**Hand-over note: tray former, after the visit**

The customer is a produce packer who folds display trays by hand and can't find the people for it. We see the same need at other small packers. Each orders one machine, set up for its own trays, and we expect to build about 25 a year.

What they need is an automatic tray former. It takes flat, self-locking corrugated blanks and delivers trays with two roll-over side walls, tucked and locked. No glue.

- **Output:** 20 trays a minute, two shifts a day.
- **Trays:** 203 x 127 x 51 mm to 533 x 381 x 127 mm. A few are 165 mm deep; none of those is wider than 280 mm.
- **Blanks:** 229 x 406 mm to 914 x 940 mm, about 3 mm thick, 0.6 kg at most. An operator loads them by hand.
- **Size change:** one person with hex keys, within 45 minutes. Settings must be repeatable.
- **Space:** 2.4 m along the line, 2.6 m across it, 2.3 m high, doors shut. They move the machine between lines on a flat floor, which takes 1,000 kg.
- **Outfeed:** on to their belt, 700 mm above the floor. A small step down does no harm.
- **Supplies:** 120 V single phase from a 15 A socket; air at 5.5 bar, 850 L/min, 1/2 NPT.
- **Surroundings:** board dust, 5 to 40 °C, people walking past on all sides.
- **Safety:** moving parts out of reach to ISO 13857. An opened guard or an emergency stop must halt everything, and nothing may drop.
- **Cost:** about US$40,000 to build, so that we can quote under US$80,000.

We have a normal machine builder's shop: lathes, mills, a router, saws, welding, printers, assembly and wiring. Suppliers nearby do casting, laser cutting, moulding, folding, extrusion, grinding, plating and painting.

## Design

**Three seconds a tray**

Twenty a minute leaves 3.0 s for each tray, so I start with time. The blank has to leave a stack, fold up on four sides, have two flaps rolled over and locked, and get out of the way.

A mandrel that presses the blank through a die is the common way to fold. It needs a new mandrel for every tray, and these customers run many sizes. Instead, cups pull the lowest blank down from a hopper through fixed plows. For another size the plows are moved, not replaced.

Could one station do it all? At air-cylinder speeds the lift takes 0.67 s up (800 mm at 1,200 mm/s) and 1.0 s down. The tuckers take 0.25 s in, 0.36 s to roll and 0.36 s back, and ejection takes 0.72 s. That is 3.36 s before any valve has switched. With two stations in line, 720 mm apart, the lift works while the tuckers do. The shuttle then sets the pace: rise 0.17, gates 0.25, transfer 0.72, tuckers in 0.25, roll 0.36, drop 0.17, return 0.72, in all 2.64 s.

There are nine powered motions, and each runs between two fixed ends. Servo axes would give positions that nobody needs, at a price that the US$40,000 can't carry nine times. The site has air, so air drives everything, and piston switches report the ends.

**Pulling the blank down**

The hopper lips lie at 1,500 mm and the tray floor at 707 mm, hence the 800 mm stroke. A 40 mm rodless cylinder gives 690 N (0.55 N/mm² x 1,257 mm²). In a jam all of it can act at the outer cup holes, 525 mm from the drive. Two 20 mm shafts with four ball bushings, in rows 240 mm apart, take that as about 755 N each (690 x 525 / 240 / 2), rather over half of such a block's static rating. The arm is 6061 tube, 38.1 x 50.8 x 4.76 mm. At its root the jam gives 36 MPa (690 N x 508 mm / 9,790 mm³), against about 115 MPa for this alloy as welded. The flange behind it is worked harder, at an estimated 89 MPa.

Both rodless cylinders push through a steel dog in a window of the guided plate, free by 2 mm across the stroke, so the shafts alone guide. When air is dumped, a spring-set 800 N brake holds the lift's roughly 80 N.

The plows act in order of height. Ear plows lift the ears, side plows raise the side walls to a funnel, end plows swing the ears in between them, and the feet of the side plows close the walls. All are 304 sheet, laser cut and folded: board polishes off paint, and 25 machines a year pay for no press tools. The leading end plows stand 32 mm into the tray's path, so a guided cylinder on each side draws them back 100 mm.

**Carrying a tray that isn't locked yet**

Between stations the walls would spring open. The shuttle therefore carries a pocket: two acetal pushers behind the tray and two ahead, with 0.5 mm of play at each wall. They rise 50 mm, to 45 mm above the floor, which stays below the lowest 51 mm wall. They hold the end walls until both tucks are locked, then drop under the rails to return. A fifth pusher ejects the finished tray.

A 32 mm rodless cylinder drives the shuttle. An estimated 11 kg at 1 m/s brings 5.5 J to the shock absorber at each end, plus the cylinder's push.

**Rolling and locking**

Each tucker slides in 100 mm on two profile rails, and its acetal plows knock the standing flap inward. Then an arm swings 90° and a bar presses the flap down inside the wall. An 80 mm cylinder on a 56.5 mm crank gives the swing (2 x 56.5 x sin 45° = 80). The crank stands at 45° to the cylinder at both ends. Pushing, 442 N gives 17.7 N m at the end of the tuck, or 77 N at the bar's edge, 228 mm out. Whether that locks every board's tabs has to be tried.

**One plate for each side wall**

Rails, plows, gate and tucker of one side share a tool plate, so one setting moves them all. The plates are 12.7 mm steel, about 63 kg each. Aluminium would save some 40 kg apiece, but the floor allows the weight, and steel is cheaper and three times as stiff at that thickness.

Each plate moves 165 mm on two Tr20 x 4 screws, linked by a chain and turned by one handwheel with a counter. One pair of opposite-handed screws right across would need only one wheel, but they'd cross the path of the lift arm and the pushers. The thread locks itself; two levers then clamp the plate.

Wide, deep trays run out of room at station 1, where a deck tube leaves 237 mm on the left; I allow the blank 234. Those are erected 44 or 88 mm further right, and the return absorber is screwed in as far. Half the width plus the wall may then reach 322 mm.

**Frame, guards and supply**

The frame is welded steel tube on braked casters, with feet to stand on in use. Tubes that take screws have 6.35 mm walls for the threads; the others have 3.18 mm. Holes for the plates' tracks are drilled from one template after welding, so that they run parallel.

Eight doors with polycarbonate panes have coded switches. These and three emergency stops cut valve power; every cylinder vents through its valve and through a dump valve. The 120 V stays in the cabinet body; only 24 V and earth cross to its door.

I buy the cylinders, valves, ball bearings, screws, controls and hinges. Tubes to moving parts hang in free loops; the 8 mm ones on the lift and shuttle bend on 50 mm. Loose on the left deck, the 1.6 kg spare fork could fall on someone, so two M5 screws hold its pad from below.

Assembly goes upward: frame and casters; valves; lift and transfer, built on the bench; tool plates with plows and tuckers; hopper; panes and cabinet; doors last. For service the doors open on all four sides, and eight foot screws hold the transfer unit.

**Check against the brief**

- *20 a minute:* to be tested. The 2.64 s leaves 0.36 s for valves and acceleration.
- *Two shifts a day:* not shown. In 16 hours the lift makes 19,200 trips and 31 km (1.6 m each); the life of its ball bushings and welds has to be worked out.
- *Tray sizes:* met in reach; folding at both extremes is to be tested. The rails open from 207 to 537 mm. The 381 x 127 tray, with its board, needs about 320 of the 322 mm, and a 165 mm wall on a 280 mm tray about 308. Much wider trays want wider tuck bars, which are extra tooling; those under 165 mm need the roll plows moved to the posts' inner faces.
- *Blanks:* met, with little to spare at 940 mm: there the hopper fingers end 4 mm inside the door panes, and the rear one has to be moved to stand beside the mullion. The opening is 1,143 x 1,349 mm. Four 50 mm cups at half a bar of vacuum hold about 390 N against 6 N of weight; the drag of folding is to be tested.
- *Size change in 45 minutes:* to be tested. Counters and scales make the plates, plow stands and hopper bars repeatable, but pushers and some plows are moved with a key. The pushers, tuck fingers and bars, flap rods, hopper guides and fingers, and return absorber still need scales or gauges. The absorber's 27 mm lock nut takes a spanner, so a collar with a socket screw must replace it.
- *Space:* missed along the line with the outfeed tunnel on, at 2.74 m or more; met without it, at 2.13 x 2.28 m with the casters swung out, and 2.04 m high on its casters.
- *1,000 kg:* to be weighed. I budget 890 kg, the sum of the parts. A full hopper of the heaviest blanks adds 70 kg (350 mm / 3 mm x 0.6 kg); tubes, cables, and the rod locks and guards still to come share the other 40.
- *Belt at 700 mm:* met in height, with a 7 mm step down, slightly more on the feet. The ejector leaves most trays on the rails until the next ones push them off, so the last of a batch are lifted out. Those miss the belt: will the customer accept that, with a door opened first to halt the machine?
- *120 V, 15 A:* met; the controls get at most 120 W (24 V x 5 A), behind a 6 A breaker.
- *Air:* to be tested. The cylinders take about 520 L/min (4.0 L swept x 6.5 x 20); the venturi, jets and blow gun share the rest.
- *Dust, 5 to 40 °C:* open. The cabinet is NEMA 4, but bushings, slide rails and photo eyes stand in the dust: their seals and cleaning must be settled, and the closed cabinet's heat worked out for a 40 °C day.
- *Stops:* to be proved on the first machine. The vented shuttle has no brake, so its run-on from 1 m/s must first be compared with the time a hand takes from an opened door; if it is longer, the shuttle needs a brake too.
- *Nothing drops:* missed in part. The brake holds the lift. Fed behind the dump valve, the cups would let go of a blank at every stop, so the venturi's valve is normally open and has its own supply from ahead of the dump valve. Only when the site's air fails or is shut off do they still let go. But with the cylinders vented the raised pushers can sink by 50 mm, and the roll-over arms can swing down. Spring-set rod locks must hold the rise and roll cylinders. The rise's has to grip a rod beside its cylinder, since the raised shuttle passes only 6 mm under the cup plate; the roll cylinders' extra length needs room.
- *ISO 13857:* missed by the machine alone. The 624 x 547 mm tray window and the loading end above the deck are open. So is the 183 mm gap under the base rails, where an arm reaches the shuttle's carriage, 82 mm inside the outfeed face; skirts or a floor pan must close it. The top may stay open: over a 2 m guard the standard asks for 500 mm to parts 1.4 to 1.6 m high, and those keep over 800 mm from the front, rear and outfeed. The machine must ship with an outfeed tunnel and a loading guard, their reach distances worked out. An arm's 850 mm from the ejector puts the tunnel's mouth at least 0.61 m past the machine, where 0.27 m is left, so the customer must be asked for room over the belt. The loading guard must let blanks in while the machine runs, as a full hopper lasts under six minutes (350 mm / 3 mm / 20).
- *Cost:* not costed; parts and hours must be priced before we quote. Air drives, laser-cut sheet, steel plates and standard cylinders serve it.

The end guides' tops are at 1,850 mm, a high reach for a short operator. Those on the loading side must be shortened, and the air jets in front of them, whose tubes rise to 1,830 mm, moved aside, so that nobody climbs to load. How low the guides can go, and whether the jets still loosen the blanks, is to be tried; a lower stack needs filling more often.

The model that follows doesn't have the outfeed tunnel, loading guard, skirts, rod locks, extra scales, absorber collar, shorter guides and moved jets yet. I won't release it without them.

design.py (build123d, millimetres) builds the pieces and their assembly, and ends with product, the parts list, where each made piece names the folder of its shop programs. Its other words: bodies: what moves as one, the first standing still; joins: how the copies of a body hold; joints: a tree, each at 0 in the pose drawn; stops: copies that meet at the end of a range; loops: pins that close a linkage; couples: gears, screws, belts and cables; cables: drawn only; order: each copy with the way it comes from, and how far; show: about six seconds of the product at work; yearly: how many are made in a year; spec: the ratings, loads, sizes and flows of such a product; drives: what moves each axis; tools: tool points with their payload. Part 1 of 5:

FILE: design.py
"""Tray former for self-locking blanks: two tucks, two stations, all driven by air.

Cups pull the lowest blank from the hopper down through the plows of station 1. The gates open and
the shuttle pushes it along the rails to station 2, where two tuckers roll the side walls over and
lock them. x runs with the trays, y to the rear. Paired parts are sized for the rear side.
"""
import math
from collections import defaultdict
from contextlib import contextmanager

from build123d import *


X, Y, Z = Vector(1, 0, 0), Vector(0, 1, 0), Vector(0, 0, 1)
ORIGIN, BOTH, CUT = (0, 0, 0), (-1, 1), Mode.SUBTRACT

# Stock and fasteners
GAUGE_13, GAUGE_11, THIN, PLATE, THICK, HEAVY, SLAB = 2.28, 3.04, 4.76, 6.35, 9.53, 12.7, 19.05
CLEAR = {4: 4.5, 5: 5.5, 6: 6.6, 8: 9, 10: 11}
PITCH = {4: 0.7, 5: 0.8, 6: 1, 8: 1.25, 10: 1.5, 20: 2.5}
CAP_HEAD = {4: (7, 3), 5: (8.5, 4), 6: (10, 5), 8: (13, 6)}  # ISO 4762: head, key
BUTTON_HEAD = {5: (9.5, 2.75, 3), 6: (10.5, 3.3, 4), 8: (14, 4.4, 5)}  # ISO 7380: head, height, key
WASHER_D, WASHER_T, RIVET_NUT_D = 17, 3, 7  # DIN 7349 M6 on plastics and slots; M5 rivet nuts in the door tubes
LOCK_WASHER = {5: (5.1, 10, 1), 6: (6.1, 12, 1.2), 8: (8.2, 16, 1.4), 10: (10.2, 20, 1.6)}  # NF E 25-511 Z: bore, diameter, thickness
EDGE_TAP = 18  # depth of the threads in the edges of plates

# Welded frame
HALF, TOP_Z = 990.6, 2040
POST, TUBE, TUBE_R, LIGHT_WALL = 101.6, 50.8, 6.35, 3.18
OPENING, INSIDE = HALF - POST, HALF - TUBE
BASE_Z, SILL_TOP, DECK_TOP = 183, 658, 1498
BASE_TOP, SILL_Z, DECK_Z, HEAD_Z = BASE_Z + POST, SILL_TOP - TUBE, DECK_TOP - TUBE, TOP_Z - POST
BEAM_Y, CROSS_BEAM_X = 365, -90
DECK_RAIL_Y, DECK_CROSS_X = 700, 597
MULLION_X, CABINET_RAIL_Z = -303, 1000
TABLE_BEAM_X, TABLE_BEAM_Y, NUT_BEAM_Y = (-715, 600), 165, 455
GUSSET_W, GUSSET_H, GUSSET_X = 170, 370, -905
CASTER_XY, CASTER_H, CASTER_BOLT, CASTER_TRAIL, WHEEL_D = HALF - POST / 2, BASE_Z - SLAB, 38, 50, 127
CASTER_TURN = (-5, 20, 175, 5)
FOOT_X, FOOT_Y, FOOT_PAD_D, FOOT_H, FOOT_THREAD, FOOT_RAISED = 743, 870, 100, 265, 220, 40

# Doors: width, height, height of the middle
DOOR_TUBE, DOOR_WALL, DOOR_GAP, DOOR_FIN, FIN_T, GASKET_T, GASKET_W = 25.4, 2.5, 5, 12.7, 1.6, 8.8, 16.5
DOORS = {"front": (880, 1258, 1297), "rear": (575, 1258, 1297), "outfeed": (625, 1632, 1110), "loading": (880, 1140, 864.8)}
HINGE_X, HINGE_Y, HINGE_INSET, HINGE_T, HINGE_W, HINGE_H = OPENING - DOOR_GAP / 2, INSIDE - DOOR_GAP / 2, 75, 7, 24, 50
HINGE_HOLES = [((DOOR_GAP + DOOR_TUBE) / 2, z) for z in (-15, 15)]
MULLION_HINGE_X = MULLION_X + (TUBE + DOOR_GAP) / 2
CORNER_LEG, HANDLE_HOLE, HANDLE_SEAT, HINGE_SEAT, PANE_GAP = 30, 47, 4, 4, 3
FIN_NOTCH, HANDLE_RISE = DOOR_FIN + 0.3, {"loading": 460}
SWITCH_INSET, SWITCH_DROP, SWITCH_TAB_Y, SWITCH_GAP, TARGET_T = 85, 25.1, 38, 4, 8
BUMPER_INSET, BUMPER_H, STOP_TAB_HOLE = 135, 10, 23  # each door shuts on two rubber bumpers, top and bottom
RIVET_D, RIVET_INSET, RIVET_OUT = 3.2, 170, 8  # rivets through the fins: from the door's corners, from the tube

# Fixed panes and deck plates: the opening's width and height, the tabs along each
TAB_W, TAB_HOLE, PANEL_HOLE = 25, 14, 9.5  # the wide holes take up weld tolerance and the panes' expansion
BAY_W, BAY_X = OPENING + MULLION_X - TUBE / 2, (MULLION_X - TUBE / 2 - OPENING) / 2
CABINET_W, CABINET_H, CABINET_D, CABINET_Z, CABINET_WALL = 508, 610, 203, 1354, 1.5
STRAP_W, STRAP_Z, CABINET_BOLT_X = 38.1, 280, 228
STRAP_TOP = CABINET_Z + STRAP_Z + STRAP_W / 2
PANELS = {
    "lower": (2 * OPENING, SILL_Z - BASE_TOP, (-623, -208, 208, 623), (0,)),
    "middle": (BAY_W, CABINET_RAIL_Z - TUBE / 2 - SILL_TOP, (-190, 190), ()),
    "upper": (BAY_W, HEAD_Z - STRAP_TOP, (), (-70, 70)),
    "deck": (OPENING - DECK_CROSS_X - TUBE / 2, 2 * DECK_RAIL_Y - TUBE, (0,), (-385, 0, 385)),
}
DECK_PLATE_X = OPENING - PANELS["deck"][0] / 2
OUTFEED_PANE_W, OUTFEED_PANE_Y, PANE_SPACER = 740, 260, 12  # closes the bay between the outfeed doors from rail to rail
OUTLET_W, OUTLET_Z = 624, (688, 1235)  # its window passes the largest tray with its lid up; the line's conveyor brings the tunnel
OUTFEED_SCREW_Z = (BASE_TOP + TAB_HOLE, DECK_TOP - TUBE / 2, HEAD_Z - TAB_HOLE)
OUTFEED_STOP_Z = DECK_Z - TUBE

# T-slot track for M8 nuts, used for every setting made by hand
TRACK_W, TRACK_H, TRACK_MOUTH, TRACK_LIP, TRACK_ROOM = 31.75, 25.4, 9, 4, (18, 9)
TRACK_FLOOR = 5.4  # sinks the track's own screws well under the studs that pass over them
T_NUT = (30, 17, 7.94)
TRACKS = {"hopper": (1260, (-600, -300, 0, 300, 600)), "bar": (1360, ()), "table": (595, (-220, 0, 220)), "plow": (260, (-100, 100)),
          "gate": (320, (-130, 130))}
SCALE_W, POST_SCALE_W, SCALE_T, SCALE_STEP = 16, 9, 0.91, 10
SCALES = {"hopper": TRACKS["hopper"][0], "plow": TRACKS["plow"][0], "post": 130}

# Trays and stations, as set for a tray of 216 x 165 x 64 from a blank of 522 x 492. The blank has that width
# only across its roll-over flaps; the lid leads, and is 330 at most across its dust flaps.
STATION_1, STATION_2, TRAY_W, RAIL_Y = -335, 385, 171, 110
BLANK_X, BLANK_Y, TRAY_D, BOARD = (-484, 42), 248, 64, 3

# Hopper
HOPPER_TRACK_X, HOPPER_TOP, BAR_OFFSET, BAR_BOLT_Y = -125, DECK_TOP + TRACK_H, 37, 650
LIP_Z, LIP, GUIDE_W, GUIDE_H, GUIDE_PAIR_Y = 1500, 14, 50, 365, 55
FINGER_X, FINGER_L, FINGER_W, FINGER_WASHER, LID_FINGER_Y = -271, 497, 44.45, 1.6, -135  # set for the widest blank, a finger still ends inside the door
HOPPER_EYE = Pos(-650, 20, DECK_TOP) * Rot(0, 0, 90)
JET_AT, JET_SCREWS, JET_NOZZLES, JET_LEAN = (-735, 110), ((-20, -48), (60, -48)), ((-80, 0), (10, 50), (90, 20)), 30
FORK_AT, FORK_TURN, PRONG, PRONG_L, PRONG_SPREAD, PRONG_ROOT, FORK_SCREW_Z = (-745, -545), 5, 22.2, 145, 28, 14, 41
FORK_TAPS = [(THICK / 2, s * 26) for s in BOTH]  # the deck's screws hold the fork by its pad

# Tool plates
TABLE_TRACK_TOP = SILL_TOP + TRACK_H
TABLE_Z = TABLE_TRACK_TOP + PLATE
TABLE_TOP = TABLE_Z + HEAVY
TABLE_X, TABLE_Y, TABLE_NOTCH = (-735, 680), (115, 578), (532, 440)
TABLE_RANGE = (-6.5, 158.5)  # trays 203 to 533 long
SHOE_Y, SHOE_SCREW_Y, TABLE_LEVER_Y = (210, 435), (230, 370), 410
GIB_SPACER = (5.3, 8, 11)  # steel sleeves take the screws' load and keep the gib 0.65 under the lips
SCREW_X, SCREW_Z, SCREW_Y, JOURNAL_D, JOURNAL_FLAT = (-313, 211), SILL_TOP - TUBE / 2, (300, 535, 657), 15, 6.5
NUT_BOLT, NUT_FLANGE, BEARING_BOLT, BEARING_FLANGE, BEARING_PLATE_BOLT = 25, 10, 26.5, 7, 38
NUT_HOLE, NUT_PASSAGE = 10, 25  # each nut finds its screw within 2 mm before it is tightened
SPROCKET_TEETH, CHAIN_PITCH, SPROCKET_SEAT = 17, 9.525, 21.5  # ANSI 35 chain
HANDWHEEL_D, HANDWHEEL_Y = 125, 633
COUNTER_Y, COUNTER_D, COUNTER_PEG = 606, 18, 30  # a counter behind each handwheel shows the table's setting
SPARE_TAPS = [(x, 420) for x in (-645, -342)]  # for other tooling; screws keep them clean
RAIL_X, RAIL_LEG, FLOOR_Y, RAIL_SCREW_Y = (-733, 1040), 38.1, 78, 133
RAIL_SCREW_X, RAIL_END_SCREW_X = (-690, -400, -60, 240, 650), 1000
FLOOR_Z = TABLE_TOP + THIN
GUIDE_BAR_X, GUIDE_BAR_Z, BRACKET_X, BRACKET_BOLT = (542, 1037), 757, 800, 25
WALL_GUIDE_X, WALL_GUIDE_TOP, WALL_GUIDE_TAPS = (105, 538), 766, (140, 300, 490)
EYE_X, EYE_Y, EYE_BOLTS, EYE_H = (443, 520), 155, ((0, 28), (0, 44)), 50  # tray in place at station 2, outfeed clear

# Station 1
PLOW_TRACK_TOP = TABLE_TOP + TRACK_H
PLOW_TRACKS = ((-484, 190, "plow"), (-94, 300, "gate"), (-94, 485, "gate"))
SIDE_PLOW_W, SIDE_PLOW_BOLT, SIDE_PLOW_Z = 70, 22, FLOOR_Z + 22
# A blank may reach 234 to the left of station 1. Wider and deeper trays are erected 44 or 88 further right (381 x 127 needs 86),
# and the return absorber is screwed in as far, so that the shuttle still delivers them to the middle of station 2.
SIDE_PLOW_TAPS = [STATION_1 + k * SIDE_PLOW_BOLT for k in (-1, 1, 3, 5)]
STATION_SHIFT = SIDE_PLOW_TAPS[2] - SIDE_PLOW_TAPS[0]
STAND_X, STAND_W, STAND_H, STAND_BACK, STAND_BOLT = -467, 55, 157, 36, 14
HOLDER, HOLDER_Z, HOLDER_BOLT_Z, HOLDER_SET_Z, ROD_D, ROD_OUT = (44.45, 38.1, 31.75), 862, -7, 8, 12.7, 27
FLAP_ROD = (175, 30, 45, 55)  # straight, bend radius, angle, straight
END_PLOW_W, END_PLOW_Z, PLOW_ARM_H = RAIL_Y - FLOOR_Y, 750, 38
EAR_PLOW_W, FLAP_PLOW_W, EAR_PLOW_Z = 38, 110, 786  # both begin at the end wall's crease; the wide one folds the lid's dust flaps too
GATE_X, GATE_STROKE, GATE_RISER_H, GATE_BACK_Y = -160, 100, 66, 460
LID_POST_AT, LID_POST_H, LID_POST_D = (-30, 530), 400, 15.875  # stands outside the widest blank

# Guided cylinders: bore, stroke, width, thickness, length, half pitch and diameter of the guide rods; thread and places of the plate's screws
GUIDED = {"gate": (20, GATE_STROKE, 83, 36, 140, 27, 12), "rise": (50, 50, 148, 64, 130, 55, 25)}
GUIDED_TAPS = {"gate": (6, [(-30, 0), (30, 0)]), "rise": (8, [(x, y) for x in (-35, 35) for y in (-20, 20)])}
GUIDED_NOSE, GATE_BOLTS = 14, [(x, z) for x in (-16, 16) for z in (40, 95)]
RISE_BOLTS = GUIDED_TAPS["rise"][1]
GATE_Z = PLOW_TRACK_TOP + GATE_RISER_H + GUIDED["gate"][3] / 2
GATE_FACE_Y = GATE_BACK_Y - GUIDED["gate"][4] - GUIDED_NOSE - GATE_STROKE
PORTS, PORT_INSET = {"G1/8": (9.7, 0.907, 7), "G1/4": (13.2, 1.337, 9)}, 13  # diameter, pitch, depth
ELBOWS = {"G1/8": ("Flow control", 7, 30, (22, 0, 14)), "G1/4": ("Large flow control", 9.5, 38, (30, 0, 17))}  # piece, radius, height, outlet

# Rodless cylinders: stroke, length, section, guided plate above the axis, half pitch of the end screws
RODLESS = {"lift": (800, 1100, 64, 55, 19), "transfer": (STATION_2 - STATION_1, 990, 54, 48, 16.25)}
RODLESS_CAP, CARRIAGE_BOLTS = 40, [(a, b) for a in (-22, 22) for b in (-13, 13)]
DOG, DOG_PLAY, FLOAT = (66, 44), 0.1, 2  # floating drive: a dog on the carriage pushes in a window of the guided plate, and is free across it
TUBE_CLAMP_HOLES, TUBE_CLAMP_H, TUBE_CLAMP_BOLTS = (24, 36, 48), 14, ((-7, 0), (7, 0))  # holds each end of a moving loop
LOOP_R, LOOP_CORNER = 50, 70  # bend radius of the 8 mm tubes; they run straight through each clamp, toward a corner this far from it
SHAFT_D, BUSHING_H, BUSHING_BOLTS = 20, 21, [(a, b) for a in (-20, 20) for b in (-20, 20)]  # SC20UU blocks

# Lift
LIFT_Z, LIFT_X, LIFT_W, LIFT_SHAFT_Y, LIFT_BUSHING_Z, LIFT_BLOCK_D, LIFT_BLOCK_BOLT = 320, -830, 200, 70, 120, 95.25, 80
LIFT_FACE_X, LIFT_BACK_X = LIFT_X + RODLESS["lift"][3], -OPENING + HEAVY
LIFT_MID_Z = LIFT_Z + RODLESS["lift"][1] / 2
LIFT_CARRIAGE_Z = LIFT_MID_Z - RODLESS["lift"][0] / 2
COLUMN_BOLTS = [(y, z) for y in (-28, 28) for z in (-450, 0, 450)]
LIFT_ARM_W, LIFT_ARM_TOP, CUP_PLATE = 38.1, 620, (220, 84)
LIFT_ARM_Z, ARM_FLANGE, FLANGE_BOLTS = LIFT_ARM_TOP - TUBE / 2 - LIFT_CARRIAGE_Z, (80, 86), [(z, y) for z in (-28, 28) for y in (-32, 32)]
LIFT_CLAMP_Y = 10 - LIFT_W / 2
CUP_D, CUP_X, CUP_Y, CUP_TOP, CUP_PORT_Z = 50, (36, 90), 26, 703, 18
VENTURI_X, VENTURI_BOLT, VENTURI_H = -515, 22, 28

# Transfer, drawn at the end of its stroke with the pushers down
TRANSFER_Z, TRANSFER_SHAFT_Y, TRANSFER_W, TRANSFER_END_TOP = 350, 150, 400, 432
TRANSFER_X = INSIDE - PLATE - RODLESS["transfer"][1] / 2
CARRIAGE_X, CARRIAGE_Z, CARRIAGE_L, CARRIAGE_BUSHING_X = TRANSFER_X + RODLESS["transfer"][0] / 2, TRANSFER_Z + RODLESS["transfer"][3], 220, 78
RISE_X, TRANSFER_CLAMP_Y = CARRIAGE_X - 76, -180
BEAM_CLAMP = Pos(TRANSFER_X, 10 - BEAM_Y, BASE_TOP)
TRANSFER_FOOT_BOLTS = [(38, y) for y in (-170, -70, 70, 170)]
ABSORBER_Z = CARRIAGE_Z + THICK / 2
SHUTTLE_Z = CARRIAGE_Z + THICK + GUIDED["rise"][4] + GUIDED_NOSE
PUSHER_W, PUSHER_BOLT, PUSHER_TOP, POCKET_PLAY = 50.8, 10, 702, 0.5
PUSHER_X = (TRAY_W + PUSHER_W) / 2 + POCKET_PLAY  # two pushers behind the tray and two ahead of it hold its end walls square until it is locked
PUSHER_TAPS = sorted(STATION_2 + s * (PUSHER_X + k * PUSHER_BOLT) for s in BOTH for k in range(-3, 13))  # for trays 127 to 381 wide
SHUTTLE_END_X, SHUTTLE_HALF, SHUTTLE_FORK = 805, 55, (640, 34)

# Tuckers: x from the station's middle
SLIDE_STROKE, SLIDE_RAIL_X, SLIDE_RAIL_Y, SLIDE_RAIL_L, SLIDE_BLOCK_Y = 100, 100, 455, 220, 500
SLIDE_RAIL_HOLES, SLIDE_RAIL_SEAT, SLIDE_BLOCK_H = (-90, -30, 30, 90), 9, 30  # HGR20 rail, HGH20CA block
SLIDE_BOLTS, RISER = [(x, y) for x in (-16, 16) for y in (-18, 18)], (44.45, 60, 40)
SLIDE_RAIL_BOLTS = [(s * SLIDE_RAIL_X, y) for s in BOTH for y in SLIDE_RAIL_HOLES]
RAIL_BED_W, RAIL_BED_STEP, RAIL_BED_BOLTS = 226, 2, [(x, y) for x in (-45, 45) for y in (-85, 85)]
RAIL_BED_Z = TABLE_TOP + HEAVY - RAIL_BED_STEP
TUCKER_Z = RAIL_BED_Z + SLIDE_BLOCK_H + RISER[2]
TUCKER_TOP = TUCKER_Z + THICK
TUCKER_BASE = ((252, 385), (252, 470), (140, 577))
PIVOT_Y, PIVOT_Z, PIVOT_D, PIVOT_FLAT, BUSH_BORE, BUSH_D, BUSH_FLANGE = 405, 820, 25.4, 9.5, 16, 20, 3
TUCK_POST_X, TUCK_POST_Y, TUCK_POST_TOP = 66, -40, 203
TUCK_POST_TAPS, ROLL_PLOW_BOLTS = range(70, 191, 20), (70, 130)
SCORE = Vector(RAIL_Y - 2 - PIVOT_Y + SLIDE_STROKE, FLOOR_Z + BOARD + TRAY_D - PIVOT_Z)  # top of the side wall from the pivot, with the slide in
KNOCK, ROLL_PLOW_NOSE, ROLL_PLOW_SLOT = 55, 40, (67, 138)  # the plows lean the flap in by this angle, and are set for walls of 51 to 165
# For trays under 165 wide the plows go on the posts' inner faces, at the height drawn or above. There the heel passes over the
# tray eye, the back edge stands beside the scale, and the relief under the slot clears the rod's clevis
ROLL_PLOW_HEEL, ROLL_PLOW_BACK, ROLL_PLOW_RELIEF = 15, -30, (-68, 43, 66)  # relief: y and z of its front, z at the back
WING_Y, WING_BOLT_Z, ANGLE_X, ANGLE_BOLT, ANGLE_BOLT_Y = TUCKER_BASE[0][1] - PIVOT_Y, 16, 120, 18, 18
CRANK_X, CRANK_R, CRANK_LEAN, SWING = -47, 56.5, 45, 90  # the cylinder's whole stroke gives the swing
ARM_RAISED = {"front": 8, "rear": 20}  # degrees above the end of the tuck
ARM_W, ARM_LEAN, ARM_TOP, ARM_REACH, ARM_BOLT = 60, 20, 66, PIVOT_Y - SLIDE_STROKE - RAIL_Y + 3 * BOARD + THICK, 15
FINGER_BOLTS, TUCK_BAR, TUCK_BAR_Z = [(x, y) for x in (-ARM_BOLT, ARM_BOLT) for y in (-70, -150)], (90, 70), -37
TAIL_Y, TAIL_W, TAIL_BOLT_Y, TAIL_PIN, EYE_W, PIN_D = (490, 752), 58, (505, 555), (732, 860), 26, 10
EYE_PLAY = 1.4  # between the welded lugs: the cylinder's eye floats on its pin and lines up with the crank
TAIL_GRIP, CLEVIS_W, CLEVIS_L = EYE_W + EYE_PLAY + 2 * THICK, 20, 60
TAIL_PIN_GRIP = TAIL_GRIP + 1.2  # the clip still goes on where plate, weld and coat widen the fork
CRANK_BUSH, ROD_THREAD = (PIN_D, 12, 8), {"roll": 22, "slide": 26}
BARREL, BARREL_L, ROD_NECK, EYE_L, LOCK_NUT_H, ROLL_STROKE = 47, 94, 26, 22, 5, 80  # ISO 15552, 32 mm bore
SLIDE_CYLINDER_Y, SLIDE_AXIS_H, SLIDE_FOOT_T, LUG_BOLT = 232, 32, 4, 11
SLIDE_FOOT_BOLTS = [(x, y) for x in (-16, 16) for y in (-24, BARREL_L + SLIDE_STROKE + 24)]
LUG_Y = SLIDE_CYLINDER_Y + BARREL_L + 2 * SLIDE_STROKE + ROD_NECK + LOCK_NUT_H + HEAVY / 2

# Air and controls
VALVE_X, VALVE_Y, VALVES, VALVE_STEP, MANIFOLD_L, MANIFOLD_H = -130, -330, 12, 19, 320, 75
MANIFOLD_Z, EXHAUST_X = BASE_TOP + PLATE, -138
MANIFOLD_BOLTS, VALVE_PLATE_BOLTS = [(x, y) for x in (-170, 170) for y in (0, 40)], [(x, -BEAM_Y - VALVE_Y) for x in (-195, 195)]
JUNCTION_X, JUNCTION_Z, JUNCTION, JUNCTION_BOLT = 658, 235, (125, 70, 100), 72
AIR_UNIT_X, AIR_UNIT_BOLT = -640, 70
STOP_BOX_Z, STOP_BOX_W, STOP_BOX_BOLT, AIR_HOLE, GUN_HOLE = 1375, 68, 45, (-380, 490, 26), (AIR_UNIT_X, 440, 12)
VENTURI_HOLE = (-420, 400, 12)
HOSE_X, HOSE_HANG, HOSE_TURNS, HOSE_COIL_R, HOSE_TIED = 298, (810, 1485, 1100), 44, 38, Vector(-50, 100, 0)
GUN_PEG, GUN_EYE, BLOW_GUN_T = Vector(HOSE_X - 45, DECK_RAIL_Y + TUBE / 2, DECK_TOP - TUBE / 2), (10.9, -114), 18
CABINET_Y = HALF - TUBE_R
PANEL_T = THIN
PANEL_BOLTS, PANEL_Y, DIN_RAIL_Z, DIN_RAIL_BOLT = [(x, z) for x in (-195, 195) for z in (-235, 235)], 16, (130, -90), 185
GLAND_X, GLAND_Y, INLET_X = (-150, -90, -30, 190, 20, 140, -200), 130, 80
EARTH_AT, COVER_EARTH_AT, EARTH_BOSS, EARTH_H = (120, -215), (120, -150), 8, 14
FRAME_EARTH_AT = Vector(MULLION_X - TUBE / 2, HALF - TUBE / 2, CABINET_RAIL_Z - 60)
SCREEN_AT, SCREEN_HOLE, SCREEN_BOLTS = (0, 150), (180, 125), [(x, z) for x in (-98, 98) for z in (-70, 70)]
BUTTONS, DISCONNECT_AT = {"Emergency stop": (150, -60), "Reset button": (30, -60)}, (-CABINET_W / 2, 110, -60)  # mains stays off the door
COVER_LIP, COVER_HINGE_Z, KNUCKLE, COVER_SCREW_TURNS = 15, 200, (5, 10, 30), 12  # knuckle: pin, diameter, length
COVER_PIN_X, DOOR_LOOP_H = -CABINET_W / 2 - 8.5, 260  # free height of the leads that cross to the door
MODULES = {  # rail, place along it, width, height, depth
    "PLC": (0, -90, 170, 90, 75), "Safety relay": (0, 60, 45, 100, 110),
    "Breaker": (1, -150, 18, 85, 70), "Power supply": (1, -90, 40, 125, 110), "Terminal strip": (1, 60, 180, 70, 58),
}


# ---------------------------------------------------------------- features

def outline(points, r=0):
    """A closed sketch through (x, y) or (x, y, corner radius); r rounds the other corners."""
    with BuildSketch() as sketch:
        Polygon(*[p[:2] for p in points], align=None)
        for p in points:
            if radius := p[2] if len(p) > 2 else r:
                fillet(sketch.vertices().sort_by_distance((p[0], p[1], 0))[0], radius)
    return sketch.sketch


def corners(x0, x1, y0, y1):
    return [(x0, y0), (x1, y0), (x1, y1), (x0, y1)]


def mirrored(half):
    """The points of an outline that is symmetric about x = 0."""
    return [*half, *[(-p[0], *p[1:]) for p in reversed(half)]]


def about(middle, size):
    return middle - size / 2, middle + size / 2


def prism(sketch, start, end, plane=Plane.XY, mode=Mode.ADD):
    extrude(plane.offset(start) * sketch, end - start, dir=plane.z_dir, mode=mode)


def plate(points, t, plane=Plane.XY, r=0):
    prism(outline(points, r), -t / 2, t / 2, plane)


def block(x0, x1, y0, y1, z0, z1, r=0, mode=Mode.ADD):
    prism(outline(corners(x0, x1, y0, y1), r), z0, z1, mode=mode)


def rounds(d, length, points=(ORIGIN,), along=Z, mode=Mode.ADD):
    with Locations(*[Plane(p, z_dir=along).location for p in points]):
        Cylinder(d / 2, length, align=(Align.CENTER, Align.CENTER, Align.MIN), mode=mode)


def holes(d, depth, points=(ORIGIN,), along=-Z):
    rounds(d, depth, points, along, CUT)


def through(d, points, plane=Plane.XY, reach=30):
    holes(d, 2 * reach, [plane.from_local_coords((*p, reach)) for p in points], -plane.z_dir)


def blind_taps(d, points, along, depth=EDGE_TAP):
    holes(d, depth, points, along)
    holes(round(d - PITCH[d], 1), depth + 3 * PITCH[d], points, along)


def oblong(a, b, width):
    run = Vector(b) - Vector(a)
    with BuildSketch() as sketch:
        with Locations((Vector(a) + Vector(b)) / 2):
            SlotCenterToCenter(run.length, width, rotation=math.degrees(math.atan2(run.Y, run.X)))
    return sketch.sketch


def slots(width, ends, plane=Plane.XY, reach=10):
    for a, b in ends:
        prism(oblong(a, b, width), -reach, reach, plane, CUT)


def hexagon(flats, start, end, mode=Mode.ADD):
    with BuildSketch() as sketch:
        RegularPolygon(flats / 2, 6, major_radius=False)
    prism(sketch.sketch, start, end, mode=mode)


def turned(points, mode=Mode.ADD):
    """A body of revolution about z, through (radius, z)."""
    revolve(Plane.XZ * outline(points), Axis.Z, mode=mode)


def strip(path, t, width, plane):
    """Sheet bent along its middle line, with the brake's inside radius for that thickness."""
    inside = {0.46: 2, GAUGE_13: 2.5, THIN: 6, PLATE: 10}[t]
    points = [Vector(p) for p in path]
    ways = [(b - a).normalized() for a, b in zip(points, points[1:])]
    faces = {1: [], -1: []}
    for p, before, after in zip(points, [ways[0], *ways], [*ways, ways[-1]]):
        out = Z.cross(before + after) * (t / 2 / (1 + before.dot(after)))
        turn = before.cross(after).Z
        for side, face in faces.items():
            q = p + out * side
            face.append((q.X, q.Y, 0 if abs(turn) < 1e-6 else inside + t * (turn * side < 0)))
    plate(faces[1] + faces[-1][::-1], width, plane)


def box_tube(w, h, length, wall, plane, r=TUBE_R):
    plate(corners(*about(0, w), *about(0, h)), length, plane, r)
    prism(outline(corners(*about(0, w - 2 * wall), *about(0, h - 2 * wall)), max(r - wall, 0)), *about(0, length), plane, CUT)


def polar(radius, degrees):
    return radius * math.cos(math.radians(degrees)), radius * math.sin(math.radians(degrees))


# ---------------------------------------------------------------- welded frame

POST_SPAN, BASE_SPAN, SILL_SPAN, DECK_SPAN = (BASE_Z, TOP_Z - GAUGE_11), (BASE_Z, BASE_TOP), (SILL_Z, SILL_TOP), (DECK_Z, DECK_TOP)
BETWEEN_POSTS, FRONT_TO_REAR = (-OPENING, OPENING), (-INSIDE, INSIDE)
MEMBERS = {  # what the first copy of each tube spans in x, y and z
    "Front left post": ((-HALF, -OPENING), (-HALF, -INSIDE), POST_SPAN),
    "Front right post": ((OPENING, HALF), (-HALF, -INSIDE), POST_SPAN),
    "Rear right post": ((OPENING, HALF), (INSIDE, HALF), POST_SPAN),
    "Rear left post": ((-HALF, -OPENING), (INSIDE, HALF), POST_SPAN),
    "Frame rail": (BETWEEN_POSTS, (-HALF, -INSIDE), BASE_SPAN),
    "End rail": ((-HALF, -INSIDE), FRONT_TO_REAR, BASE_SPAN),
    "Outfeed base rail": ((INSIDE, HALF), FRONT_TO_REAR, BASE_SPAN),
    "Front beam": ((-INSIDE, INSIDE), about(-BEAM_Y, TUBE), BASE_SPAN),
    "Rear beam": ((-INSIDE, INSIDE), about(BEAM_Y, TUBE), BASE_SPAN),
    "Cross beam": (about(CROSS_BEAM_X, TUBE), about(0, 2 * BEAM_Y - TUBE), BASE_SPAN),
    "Front sill": (BETWEEN_POSTS, (-HALF, -INSIDE), SILL_SPAN),
    "Rear sill": (BETWEEN_POSTS, (INSIDE, HALF), SILL_SPAN),
    "Lift column": ((-HALF, -OPENING), about(0, POST), (BASE_TOP, DECK_Z)),
    "Loading rail": ((-HALF, -OPENING), FRONT_TO_REAR, DECK_SPAN),
    "Deck end rail": ((OPENING, INSIDE), FRONT_TO_REAR, DECK_SPAN),
    "Deck rail": (BETWEEN_POSTS, about(-DECK_RAIL_Y, TUBE), DECK_SPAN),
    "Deck cross tube": (about(-DECK_CROSS_X, TUBE), about(0, 2 * DECK_RAIL_Y - TUBE), DECK_SPAN),
    "Mullion": (about(MULLION_X, TUBE), (INSIDE, HALF), (SILL_TOP, HEAD_Z)),
    "Cabinet rail": (about(BAY_X, BAY_W), (INSIDE, HALF), about(CABINET_RAIL_Z, TUBE)),
    "Table leg": (about(0, TUBE), about(BEAM_Y, TUBE), (BASE_TOP, SILL_Z)),
    "Table beam": (about(0, TUBE), (TABLE_BEAM_Y, INSIDE), SILL_SPAN),
    "Screw beam": ((TABLE_BEAM_X[0] + TUBE / 2, TABLE_BEAM_X[1] - TUBE / 2), about(NUT_BEAM_Y, TUBE), SILL_SPAN),
}
TABLE_TRACK_Y = TABLE_BEAM_Y + TRACKS["table"][0] / 2


def middle_of(name):
    return Vector(*[sum(span) / 2 for span in MEMBERS[name]])


def member(name, wall, *drilled, vent=True):
    """A frame tube about its middle. drilled: diameter, places in the machine and direction of holes through one wall."""
    size = [b - a for a, b in MEMBERS[name]]
    k = size.index(max(size))
    with BuildPart() as tube:
        box_tube(size[(k + 1) % 3], size[(k + 2) % 3], size[k], wall, (Plane.YZ, Plane.ZX, Plane.XY)[k])
        for d, points, along in drilled:
            holes(d, wall + 1, [Vector(p) - middle_of(name) for p in points], along)
        if vent and k == 2:  # lets the air out while welding
            holes(3.5, wall + 1, [(0, size[1] / 2, 160 - size[2] / 2)], -Y)
        elif vent:
            holes(3.5, wall + 1, [(X, Y)[k] * (size[k] / 2 - 60) - Z * size[2] / 2], Z)
    return tube.part


def hinge_heights(door):
    reach = DOORS[door][1] / 2 - HINGE_INSET
    return -reach, 0, reach


def hinge_taps(door, pin, away, inward):
    """The M5 holes of a door's three hinges, in the tube that lies that way from the pin."""
    return 5, [Vector(*pin, DOORS[door][2] + z + dz) + away * out for z in hinge_heights(door) for out, dz in HINGE_HOLES], inward


def transfer_taps(end):
    return 6, [(TRANSFER_X + end * (RODLESS["transfer"][1] / 2 + x), y, BASE_TOP) for x, y in TRANSFER_FOOT_BOLTS], -Z


def make_front_left_post():
    return member("Front left post", PLATE, hinge_taps("front", (-HINGE_X, -HALF), -X, Y), hinge_taps("loading", (-HALF, -HINGE_Y), -Y, X))


def make_front_right_post():
    return member("Front right post", PLATE, hinge_taps("front", (HINGE_X, -HALF), X, Y), hinge_taps("outfeed", (HALF, -HINGE_Y), -Y, -X))


def make_rear_right_post():
    return member("Rear right post", PLATE, hinge_taps("rear", (HINGE_X, HALF), X, -Y), hinge_taps("outfeed", (HALF, HINGE_Y), Y, -X))


def make_rear_left_post():
    return member("Rear left post", PLATE, hinge_taps("loading", (-HALF, HINGE_Y), Y, X))


def make_frame_rail():
    return member("Frame rail", LIGHT_WALL)


def make_end_rail():
    return member("End rail", LIGHT_WALL)


def make_outfeed_base_rail():
    return member("Outfeed base rail", PLATE, transfer_taps(1))


def make_front_beam():
    return member("Front beam", PLATE, (6, [(VALVE_X + x, VALVE_Y + y, BASE_TOP) for x, y in VALVE_PLATE_BOLTS], -Z),
                  (5, [(JUNCTION_X + s * JUNCTION_BOLT, -BEAM_Y - TUBE / 2, JUNCTION_Z) for s in BOTH], Y),
                  (5, [BEAM_CLAMP.position + p for p in TUBE_CLAMP_BOLTS], -Z))


def make_rear_beam():
    return member("Rear beam", LIGHT_WALL)


def make_cross_beam():
    return member("Cross beam", PLATE, transfer_taps(-1))


def make_front_sill():
    return member("Front sill", LIGHT_WALL)


def make_rear_sill():
    return member("Rear sill", PLATE, (6, [(AIR_UNIT_X + s * AIR_UNIT_BOLT, HALF, SCREW_Z) for s in BOTH], -Y))


def make_lift_column():
    return member("Lift column", PLATE, (6, [(-OPENING, y, LIFT_MID_Z + z) for y, z in COLUMN_BOLTS], -X),
                  (5, [(-HALF, 0, STOP_BOX_Z + s * STOP_BOX_BOLT) for s in BOTH], X), vent=False)


def make_loading_rail():
    return member("Loading rail", LIGHT_WALL)


def make_deck_end_rail():
    return member("Deck end rail", PLATE, (6, [(INSIDE, s * OUTFEED_PANE_Y, OUTFEED_SCREW_Z[1]) for s in BOTH], -X))


def make_deck_rail():
    return member("Deck rail", PLATE, (5, [(HOPPER_TRACK_X + x, -DECK_RAIL_Y, DECK_TOP) for x in TRACKS["hopper"][1]], -Z),
                  (6, [GUN_PEG - Y * 2 * DECK_RAIL_Y], -Y))


def make_deck_cross_tube():
    return member("Deck cross tube", LIGHT_WALL)


def make_mullion():
    return member("Mullion", PLATE, hinge_taps("rear", (MULLION_HINGE_X, HALF), -X, -Y), (5, [FRAME_EARTH_AT], X))


def make_cabinet_rail():
    return member("Cabinet rail", LIGHT_WALL)


def make_table_leg():
    return member("Table leg", LIGHT_WALL)


def make_table_beam():
    return member("Table beam", PLATE, (5, [(0, TABLE_TRACK_Y + y, SILL_TOP) for y in TRACKS["table"][1]], -Z), vent=False)


def make_screw_beam():
    inner, outer = about(NUT_BEAM_Y, TUBE)
    return member("Screw beam", PLATE, (NUT_PASSAGE, [(x, outer, SCREW_Z) for x in SCREW_X], -Y), (NUT_PASSAGE, [(x, inner, SCREW_Z) for x in SCREW_X], Y),
                  (6, [(x + s * NUT_BOLT, outer, SCREW_Z) for x in SCREW_X for s in BOTH], -Y), vent=False)


def make_post_cap():
    with BuildPart() as cap:
        block(*about(0, POST), *about(0, TUBE), 0, GAUGE_11, TUBE_R)
    return cap.part


CASTER_BOLTS = [(a * CASTER_BOLT, b * CASTER_BOLT) for a in BOTH for b in BOTH]


def make_caster_plate():
    with BuildPart() as pad:
        plate(corners(-POST / 2, 127 - POST / 2, -POST / 2, 190 - POST / 2), SLAB)
        through(10, CASTER_BOLTS)
    return pad.part


def make_foot_plate():
    with BuildPart() as pad:
        plate(corners(*about(0, 76.2), FOOT_Y - INSIDE, 30), SLAB)
        through(20, [(0, 0)])
    return pad.part


def make_foot_rib():
    with BuildPart() as rib:  # leads the foot's load into the whole height of the rail
        plate([(0, 0), (95, 0), (95, 7), (7, 74), (0, 74)], PLATE, Plane.YZ)
    return rib.part


def make_gusset():
    with BuildPart() as gusset:
        plate([(0, 0), (GUSSET_W, 0), (GUSSET_W, 12), (12, GUSSET_H), (0, GUSSET_H)], THIN, Plane.YZ)
    return gusset.part


def make_cabinet_strap():
    with BuildPart() as strap:
        Box(BAY_W, THICK, STRAP_W)
        through(8, [(s * CABINET_BOLT_X, 0) for s in BOTH], Plane.XZ)
    return strap.part


def make_pane_tab():
    with BuildPart() as tab:
        prism(outline(mirrored([(TAB_W / 2, -TAB_HOLE), (TAB_W / 2, 11, 10)])), -PLATE, 0)
        through(6, [(0, 0)])
    return tab.part


def make_switch_tab():
    with BuildPart() as tab:
        prism(outline(mirrored([(20, -20, 10), (20, SWITCH_DROP)])), -PLATE, 0, Plane.XZ)
        through(18, [(0, 0)], Plane.XZ)  # M18 x 1 for the door switch
    return tab.part


def make_stop_tab():
    with BuildPart() as tab:
        prism(outline(mirrored([(TAB_W / 2, -12, 10), (TAB_W / 2, STOP_TAB_HOLE)])), -PLATE, 0, Plane.XZ)
        through(6, [(0, 0)], Plane.XZ)
    return tab.part


def make_caster_top():
    with BuildPart() as top:
        block(-50, 50, -50, 50, -5, 0, 8)
        turned([(0, -5), (30, -5), (30, -13), (8, -13), (8, -20.1), (14, -20.1), (14, -23), (0, -23)])
        through(CLEAR[10], CASTER_BOLTS)
    return top.part


def make_caster_fork():
    axle = WHEEL_D / 2 - CASTER_H
    with BuildPart() as fork:
        plate([(-34, -13), (34, -13), (39, -34), (88, -34), (88, -42), (60, -50), (CASTER_TRAIL + 18, axle - 16, 14),
               (CASTER_TRAIL - 14, axle - 16, 14), (-34, -32)], 58, Plane.XZ)
        block(-60, 80, -25, 25, axle - 20, -20, mode=CUT)
        turned(corners(42, 70, -34, 0), CUT)
        plate([(84, -35), (112, -20), (114, -24), (86, -39)], 44, Plane.XZ)  # brake pedal
        through(16.2, [(0, 0)])
        rounds(12, 58, [(CASTER_TRAIL, -29, axle)], Y)
        for s in BOTH:
            rounds(19, 7, [(CASTER_TRAIL, s * 29, axle)], Y * s)
    return fork.part


def make_caster_wheel():
    half = [(6.1, 24.8), (16, 24.8), (18, 16), (50, 16), (52, 22), (WHEEL_D / 2, 22, 6)]
    with BuildPart() as wheel:
        turned(half + [(p[0], -p[1], *p[2:]) for p in reversed(half)])
    return wheel.part


def make_levelling_foot():
    with BuildPart() as foot:
        turned([(0, 0), (FOOT_PAD_D / 2, 0), (FOOT_PAD_D / 2, 10, 5), (18, 26), (10, 30), (10, FOOT_H - 2), (8, FOOT_H), (0, FOOT_H)])
        hexagon(24, 30, 44)
    return foot.part


# ---------------------------------------------------------------- guards

def tab_places(panel):
    """Where the screws of a fixed panel are, and which way each tab points."""
    w, h, along, up = PANELS[panel]
    return [(x, s * (h / 2 - TAB_HOLE), 90 + 90 * s) for x in along for s in BOTH] + [(s * (w / 2 - TAB_HOLE), y, 90 * s) for y in up for s in BOTH]


def fixed_panel(panel, *more):
    w, h = PANELS[panel][:2]
    with BuildPart() as pane:
        block(*about(0, w - 2 * PANE_GAP), *about(0, h - 2 * PANE_GAP), 0, THIN, 10)
        through(PANEL_HOLE, [p[:2] for p in tab_places(panel)])
        for d, points in more:
            through(d, points)
    return pane.part


def make_lower_pane():
    return fixed_panel("lower")


def make_rear_lower_pane():
    return fixed_panel("lower", *[(d, [(-x, z - (SILL_Z + BASE_TOP) / 2)]) for x, z, d in (AIR_HOLE, GUN_HOLE, VENTURI_HOLE)])


def make_middle_pane():
    return fixed_panel("middle")


def make_upper_pane():
    return fixed_panel("upper")


def make_right_deck_plate():
    return fixed_panel("deck")


def make_left_deck_plate():
    eye = [(Pos(DECK_PLATE_X, 0) * HOPPER_EYE * Pos(p)).position for p in EYE_BOLTS]
    fork = [(Pos(FORK_AT[0] + DECK_PLATE_X, FORK_AT[1]) * Rot(0, 0, FORK_TURN) * Pos(*p)).position for p in FORK_TAPS]
    return fixed_panel("deck", (CLEAR[6], [(JET_AT[0] + x + DECK_PLATE_X, JET_AT[1] + y) for x, y in JET_SCREWS]), (5, [(p.X, p.Y) for p in eye]),
                       (CLEAR[5], [(p.X, p.Y) for p in fork]))


def make_outfeed_pane():
    half, foot, sill = OUTFEED_PANE_W / 2, TRANSFER_W / 2 + PANE_GAP, BASE_TOP + PANE_GAP
    notch = [(18, ABSORBER_Z + 18), (18, BASE_TOP + 20), (foot, BASE_TOP + 20), (foot, sill)]  # round the absorber and the transfer's foot
    with BuildPart() as pane:
        prism(outline(mirrored([*notch, (half, sill), (half, HEAD_Z - PANE_GAP)]), 6), 0, THIN)
        block(*about(0, OUTLET_W), *OUTLET_Z, 0, THIN, 6, CUT)
        through(7, [(s * STOP_BOX_BOLT, OUTFEED_STOP_Z) for s in BOTH])
        through(PANEL_HOLE, [(s * OUTFEED_PANE_Y, z) for s in BOTH for z in OUTFEED_SCREW_Z] + [(0, OUTFEED_STOP_Z)])
    return pane.part


def door_tube(length):
    """25.4 square tube along z, with two fins toward +x that take the pane."""
    half, slot = DOOR_TUBE / 2, GASKET_T / 2
    side = [(-half, half, 1.5), (half, half, 1.5), (half, slot + FIN_T), (half + DOOR_FIN, slot + FIN_T), (half + DOOR_FIN, slot), (half, slot)]
    plate(side + [(p[0], -p[1], *p[2:]) for p in reversed(side)], length)
    block(*about(0, DOOR_TUBE - 2 * DOOR_WALL), *about(0, DOOR_TUBE - 2 * DOOR_WALL), *about(0, length), mode=CUT)
    through(RIVET_D, [(half + RIVET_OUT, s * (length / 2 + DOOR_TUBE - RIVET_INSET)) for s in BOTH], Plane.XZ)


def door_stile(door, hinged):
    """Drilled alike from both ends, so that it serves a left and a right door."""
    handle = sorted({a * HANDLE_RISE.get(door, 0) + b * HANDLE_HOLE for a in BOTH for b in BOTH})
    heights = [z + dz for z in hinge_heights(door) for _, dz in HINGE_HOLES] if hinged else handle
    with BuildPart() as stile:
        door_tube(DOORS[door][1] - 2 * DOOR_TUBE)
        holes(RIVET_NUT_D, DOOR_WALL + 1, [(0, -DOOR_TUBE / 2, z) for z in heights], Y)
    return stile.part


def door_rail(door):
    length = DOORS[door][0] - 2 * DOOR_TUBE
    with BuildPart() as rail:
        door_tube(length)
        for s in BOTH:  # the fins give way to those of the stiles
            block(DOOR_TUBE / 2, DOOR_TUBE + 1, -10, 10, *about(s * length / 2, 2 * FIN_NOTCH), mode=CUT)
        holes(RIVET_NUT_D, DOOR_WALL + 1, [(0, DOOR_TUBE / 2, s * (DOORS[door][0] / 2 - SWITCH_INSET)) for s in BOTH], -Y)
    return rail.part


def make_hinge_stile():
    return door_stile("front", True)


def make_handle_stile():
    return door_stile("front", False)


def make_long_hinge_stile():
    return door_stile("outfeed", True)


def make_long_handle_stile():
    return door_stile("outfeed", False)


def make_short_hinge_stile():
    return door_stile("loading", True)


def make_short_handle_stile():
    return door_stile("loading", False)


def make_wide_door_rail():
    return door_rail("front")


def make_narrow_door_rail():
    return door_rail("rear")


def make_outfeed_door_rail():
    return door_rail("outfeed")


def door_light(door, inset):
    w, h, _ = DOORS[door]
    return *about(0, w - 2 * (DOOR_TUBE + inset)), *about(0, h - 2 * (DOOR_TUBE + inset))


def door_rivets(door):
    """Where each rivet lies from the door's middle, and the way to the edge beside it."""
    w, h, _ = DOORS[door]
    return [(Vector(a * (w / 2 - x), b * (h / 2 - y)), out) for a in BOTH for b in BOTH
            for x, y, out in ((DOOR_TUBE + RIVET_OUT, RIVET_INSET, X * a), (RIVET_INSET, DOOR_TUBE + RIVET_OUT, Y * b))]


def door_pane(door):
    with BuildPart() as pane:
        block(*door_light(door, PANE_GAP), *about(0, THIN), 3)
        slots(9, [(p, p + out * 10) for p, out in door_rivets(door)])
    return pane.part


def make_front_door_pane():
    return door_pane("front")


def make_rear_door_pane():
    return door_pane("rear")


def make_outfeed_door_pane():
    return door_pane("outfeed")


def make_loading_door_pane():
    return door_pane("loading")


def make_gasket(door):
    with BuildPart() as gasket:  # drawn as fitted: its 2.4 lips are squeezed to 2
        block(*door_light(door, 0), *about(0, GASKET_T))
        block(*door_light(door, GASKET_W), *about(0, GASKET_T), mode=CUT)
        block(*door_light(door, PANE_GAP), *about(0, THIN), mode=CUT)
        through(RIVET_D + 0.2, [(p.X, p.Y) for p, _ in door_rivets(door)])
    return gasket.part


def make_door_corner():
    leg = about(0, DOOR_TUBE - 2 * DOOR_WALL)
    with BuildPart() as corner:  # the crush ribs that grip the tubes are left off
        Box(DOOR_TUBE, DOOR_TUBE, DOOR_TUBE)
        block(0, DOOR_TUBE / 2 + CORNER_LEG, *leg, *leg)
        block(*leg, *leg, 0, DOOR_TUBE / 2 + CORNER_LEG)
        chamfer(corner.faces().sort_by(Axis.X)[-1].edges() + corner.faces().sort_by(Axis.Z)[-1].edges(), 1)
    return corner.part


def hinge_leaf(s):
    """The leaf on the frame (s = -1) has the outer knuckles and the pin, that on the door the middle knuckle."""
    middle = HINGE_H / 2 - 0.2 * (s > 0)
    with BuildPart() as leaf:
        prism(outline([(0, -HINGE_H / 2), (s * HINGE_W, -HINGE_H / 2, 6), (s * HINGE_W, HINGE_H / 2, 6), (0, HINGE_H / 2)]), 0, HINGE_T, Plane.XZ)
        rounds(13, HINGE_H, [(0, -HINGE_T, -HINGE_H / 2)])
        if s < 0:
            holes(13.4, middle, [(0, -HINGE_T, middle / 2)])
            rounds(6, HINGE_H, [(0, -HINGE_T, -HINGE_H / 2)])
        else:
            holes(13.4, HINGE_H, [(0, -HINGE_T, -middle / 2), (0, -HINGE_T, middle / 2 + HINGE_H)])
            through(6.1, [(0, -HINGE_T)])
        through(CLEAR[5], [(s * x, z) for x, z in HINGE_HOLES], Plane.XZ)
        holes(10.2, HINGE_T, [(s * x, -HINGE_SEAT, z) for x, z in HINGE_HOLES], -Y)
    return leaf.part


def make_frame_leaf():
    return hinge_leaf(-1)


def make_door_leaf():
    return hinge_leaf(1)


def make_door_handle():
    with BuildPart() as handle:
        for s in BOTH:
            prism(outline([(10, 0), (-10, 0), (-24, -26), (-24, -38), (-10, -38), (10, -12)]), *about(s * HANDLE_HOLE, 21))
        block(-24, -10, -38, -26, -HANDLE_HOLE, HANDLE_HOLE, 4)
        through(CLEAR[5], [(0, s * HANDLE_HOLE) for s in BOTH], Plane.XZ)
        holes(10.2, 40, [(0, -HANDLE_SEAT, s * HANDLE_HOLE) for s in BOTH], -Y)
    return handle.part


def make_door_rivet():
    grip, r = GASKET_T + 2 * FIN_T, RIVET_D / 2
    with BuildPart() as rivet:  # its upset tail is left off
        turned([(0, -grip - 1), (r, -grip - 1), (r, 0), (2 * r, 0), (r, 1), (0, 1)])
    return rivet.part


def make_door_bumper():
    with BuildPart() as bumper:
        turned([(0, -6), (3, -6), (3, 0), (10, 0), (10, BUMPER_H, 2), (0, BUMPER_H)])
    return bumper.part


SWITCH_NOSE = SWITCH_TAB_Y + PLATE - DOOR_TUBE - TARGET_T - SWITCH_GAP


def make_door_switch():
    with BuildPart() as switch:
        turned([(0, -SWITCH_NOSE), (9, -SWITCH_NOSE), (9, 25), (5, 27), (5, 35), (0, 35)])
        hexagon(24, 0, 4)
    return switch.part


def make_switch_target():
    with BuildPart() as target:
        turned([(0, -11), (2.5, -11), (2.5, 0), (12.5, 0), (12.5, TARGET_T, 1), (0, TARGET_T)])
    return target.part

# ---------------------------------------------------------------- tracks, scales and levers

def track(kind):
    length, bolts = TRACKS[kind]
    mouth, room, roof = TRACK_MOUTH / 2, TRACK_ROOM[0] / 2, TRACK_H - TRACK_LIP
    with BuildPart() as bar:
        plate(mirrored([(TRACK_W / 2, 0), (TRACK_W / 2, TRACK_H, 1), (mouth, TRACK_H), (mouth, roof), (room, roof),
                        (room, roof - TRACK_ROOM[1]), (mouth, roof - TRACK_ROOM[1]), (mouth, TRACK_FLOOR)]), length, Plane.YZ)
        if bolts:
            through(CLEAR[5], [(x, 0) for x in bolts])
    return bar.part


def make_hopper_track():
    return track("hopper")


def make_hopper_bar():
    return track("bar")


def make_table_track():
    return track("table")


def make_plow_track():
    return track("plow")


def make_gate_track():
    return track("gate")


TICKS = {SCALE_W: (6, 11), POST_SCALE_W: (3, 6)}  # short and long, by the scale's width


def scale_ticks(kind, width=SCALE_W):
    """Place and length of each tick: every fifth is long."""
    count = int(SCALES[kind] / 2 / SCALE_STEP) - 1
    return [(k * SCALE_STEP, TICKS[width][k % 5 == 0]) for k in range(-count, count + 1)]


def rule(kind, width=SCALE_W):
    with BuildPart() as blade:
        block(*about(0, SCALES[kind] - SCALE_STEP), 0, width, 0, SCALE_T)
        with BuildSketch(Plane.XY.offset(SCALE_T)):
            for length in TICKS[width]:
                with Locations(*[(x, width - 1 - length / 2) for x, tick in scale_ticks(kind, width) if tick == length]):
                    Rectangle(0.2, length)
        extrude(amount=-0.3, mode=CUT)
    return blade.part


def make_long_scale():
    return rule("hopper")


def make_short_scale():
    return rule("plow")


def make_post_scale():
    return rule("post", POST_SCALE_W)


def make_t_nut():
    with BuildPart() as nut:
        block(*about(0, T_NUT[0]), *about(0, T_NUT[1]), -T_NUT[2], 0, 2)
        through(8, [(0, 0)])
    return nut.part


def make_clamp_lever(stud):
    with BuildPart() as lever:
        turned([(0, -stud), (3.4, -stud), (4, 0.6 - stud), (4, 0), (8, 0), (8, 8), (10, 9), (10, 36, 3), (0, 36)])
        plate([(0, 22), (78, 44, 3), (76, 53, 3), (0, 35)], 12, Plane.XZ)
    return lever.part


# ---------------------------------------------------------------- hopper

def make_bar_tab():
    with BuildPart() as tab:
        block(*about(0, TRACK_W), BAR_BOLT_Y - DECK_RAIL_Y - 20, 20, 0, PLATE, 4)
        through(CLEAR[8], [(0, 0), (0, BAR_BOLT_Y - DECK_RAIL_Y)])
    return tab.part


def lipped_guide(height):
    """Its face is x = 0, and the blanks lie on its lip at z = 0."""
    middle = -GAUGE_13 / 2
    with BuildPart() as guide:
        strip([(LIP, middle), (middle, middle), (middle, height)], GAUGE_13, GUIDE_W, Plane.XZ)
    return guide.part


def make_end_guide():
    return lipped_guide(GUIDE_H - 15)


def make_finger_lip():
    return lipped_guide(60)


def make_side_guide():
    with BuildPart() as guide:
        strip([(GAUGE_13 / 2, 0), (GAUGE_13 / 2, GUIDE_H), (40, GUIDE_H + 70)], GAUGE_13, GUIDE_W, Plane.YZ)
    return guide.part


def make_guide_rib():
    with BuildPart() as rib:  # stiffens a middle guide against the knocks of loading
        plate([(0, 0), (0, 300), (-6, 300), (-22, 0)], THIN, Plane.XZ)
    return rib.part


def guide_foot(width):
    with BuildPart() as foot:
        prism(outline([(-20, -width / 2, 5), (BAR_OFFSET - GAUGE_13, -width / 2), (BAR_OFFSET - GAUGE_13, width / 2), (-20, width / 2, 5)]), 0, PLATE)
        through(CLEAR[8], [(0, 0)])
    return foot.part


def make_corner_guide_base():
    return guide_foot(GUIDE_W - 6)


def make_middle_guide_base():
    return guide_foot(2 * GUIDE_PAIR_Y + GUIDE_W - 6)


def make_hopper_finger():
    with BuildPart() as finger:
        block(-FINGER_L - GAUGE_13, -GAUGE_13, *about(0, FINGER_W), 0, THICK)
        slots(10, [((-30, 0), (-FINGER_L - GAUGE_13, 0))])  # open at the tail, so that it reaches the narrowest blank
    return finger.part


def make_jet_base():
    with BuildPart() as base:
        block(-100, 110, -65, 70, 0, THICK, 8)
        through(CLEAR[6], JET_SCREWS)
        through(8, JET_NOZZLES)
    return base.part


JET_SHIELD = (63.5, 38.1, LIGHT_WALL, 165)  # channel: width, legs, wall, length


def make_jet_shield():
    w, h, wall, length = JET_SHIELD
    with BuildPart() as shield:
        prism(outline(mirrored([(w / 2, 0), (w / 2, h), (w / 2 - wall, h), (w / 2 - wall, wall)])), -w, length)
        split(bisect_by=Plane.XY.rotated((0, JET_LEAN, 0)))
    return shield.part


def make_air_jet():
    with BuildPart() as jet:
        turned([(0, -9), (4, -9), (4, 0), (6, 0), (6, 85), (11, 85), (11, 125), (7, 128), (7, 160), (0, 160)])
        hexagon(17, 0, 8)
        hexagon(17, 132, 142)
        rounds(9, 26, [(0, 0, 105)], X)
    return jet.part


def make_fork_prong():
    with BuildPart() as prong:
        block(*about(0, PRONG), *about(0, PRONG), -PRONG, PRONG_L)
        split(bisect_by=Plane.XY.rotated((0, PRONG_SPREAD, 0)))
    return prong.part


def make_fork_toe():
    with BuildPart() as toe:
        plate(mirrored([(19, 0), (19, 38, 6)]), THICK, Plane.YZ)
    return toe.part


def make_fork_pad():
    with BuildPart() as pad:
        plate(mirrored([(34, 0), (34, 50, 8)]), THICK, Plane.YZ)
        through(6, [(0, FORK_SCREW_Z)], Plane.YZ)
        blind_taps(5, [(0, y, 0) for _, y in FORK_TAPS], Z)  # tapped after welding
    return pad.part


# ---------------------------------------------------------------- tool plates and their screws

BEARING_PLATE_Y = TABLE_Y[1] - HEAVY / 2


def make_tool_plate():
    (x0, x1), (y0, y1), (xn, yn) = TABLE_X, TABLE_Y, TABLE_NOTCH
    with BuildPart() as table:
        plate([(x0, y0), (x1, y0), (x1, yn), (xn, yn), (xn, y1), (x0, y1)], HEAVY, r=7)
        through(CLEAR[8], [(x, TABLE_LEVER_Y) for x in TABLE_BEAM_X])
        through(CLEAR[5], [(x, y) for x in TABLE_BEAM_X for y in SHOE_SCREW_Y])
        through(CLEAR[6], [(x + s * BEARING_PLATE_BOLT, BEARING_PLATE_Y) for x in SCREW_X for s in BOTH])
        through(6, [(x, RAIL_SCREW_Y) for x in RAIL_SCREW_X] + [(STATION_2 + x, SLIDE_CYLINDER_Y + y) for x, y in SLIDE_FOOT_BOLTS])
        through(5, [(x + dx, y) for x, y, kind in PLOW_TRACKS for dx in TRACKS[kind][1]])
        through(6, [(STATION_2 + x, SLIDE_RAIL_Y + y) for x, y in RAIL_BED_BOLTS])
        through(5, [(x + dx, EYE_Y + dy) for x in EYE_X for dx, dy in EYE_BOLTS])
        through(CLEAR[8], [LID_POST_AT])
        through(6, SPARE_TAPS)
    return table.part


SHOE_KEY = (TRACK_MOUTH - 0.3, TRACK_LIP, 28, 152)  # width, depth, near and far end


def make_shoe():
    width, depth, start, end = SHOE_KEY
    with BuildPart() as shoe:
        block(*about(0, TRACK_W), 0, SHOE_Y[1] - SHOE_Y[0], 0, PLATE)
        block(*about(0, width), start, end, -depth, 0)
        through(GIB_SPACER[1] + 0.1, [(0, y - SHOE_Y[0]) for y in SHOE_SCREW_Y])
        through(CLEAR[8], [(0, TABLE_LEVER_Y - SHOE_Y[0])])
    return shoe.part
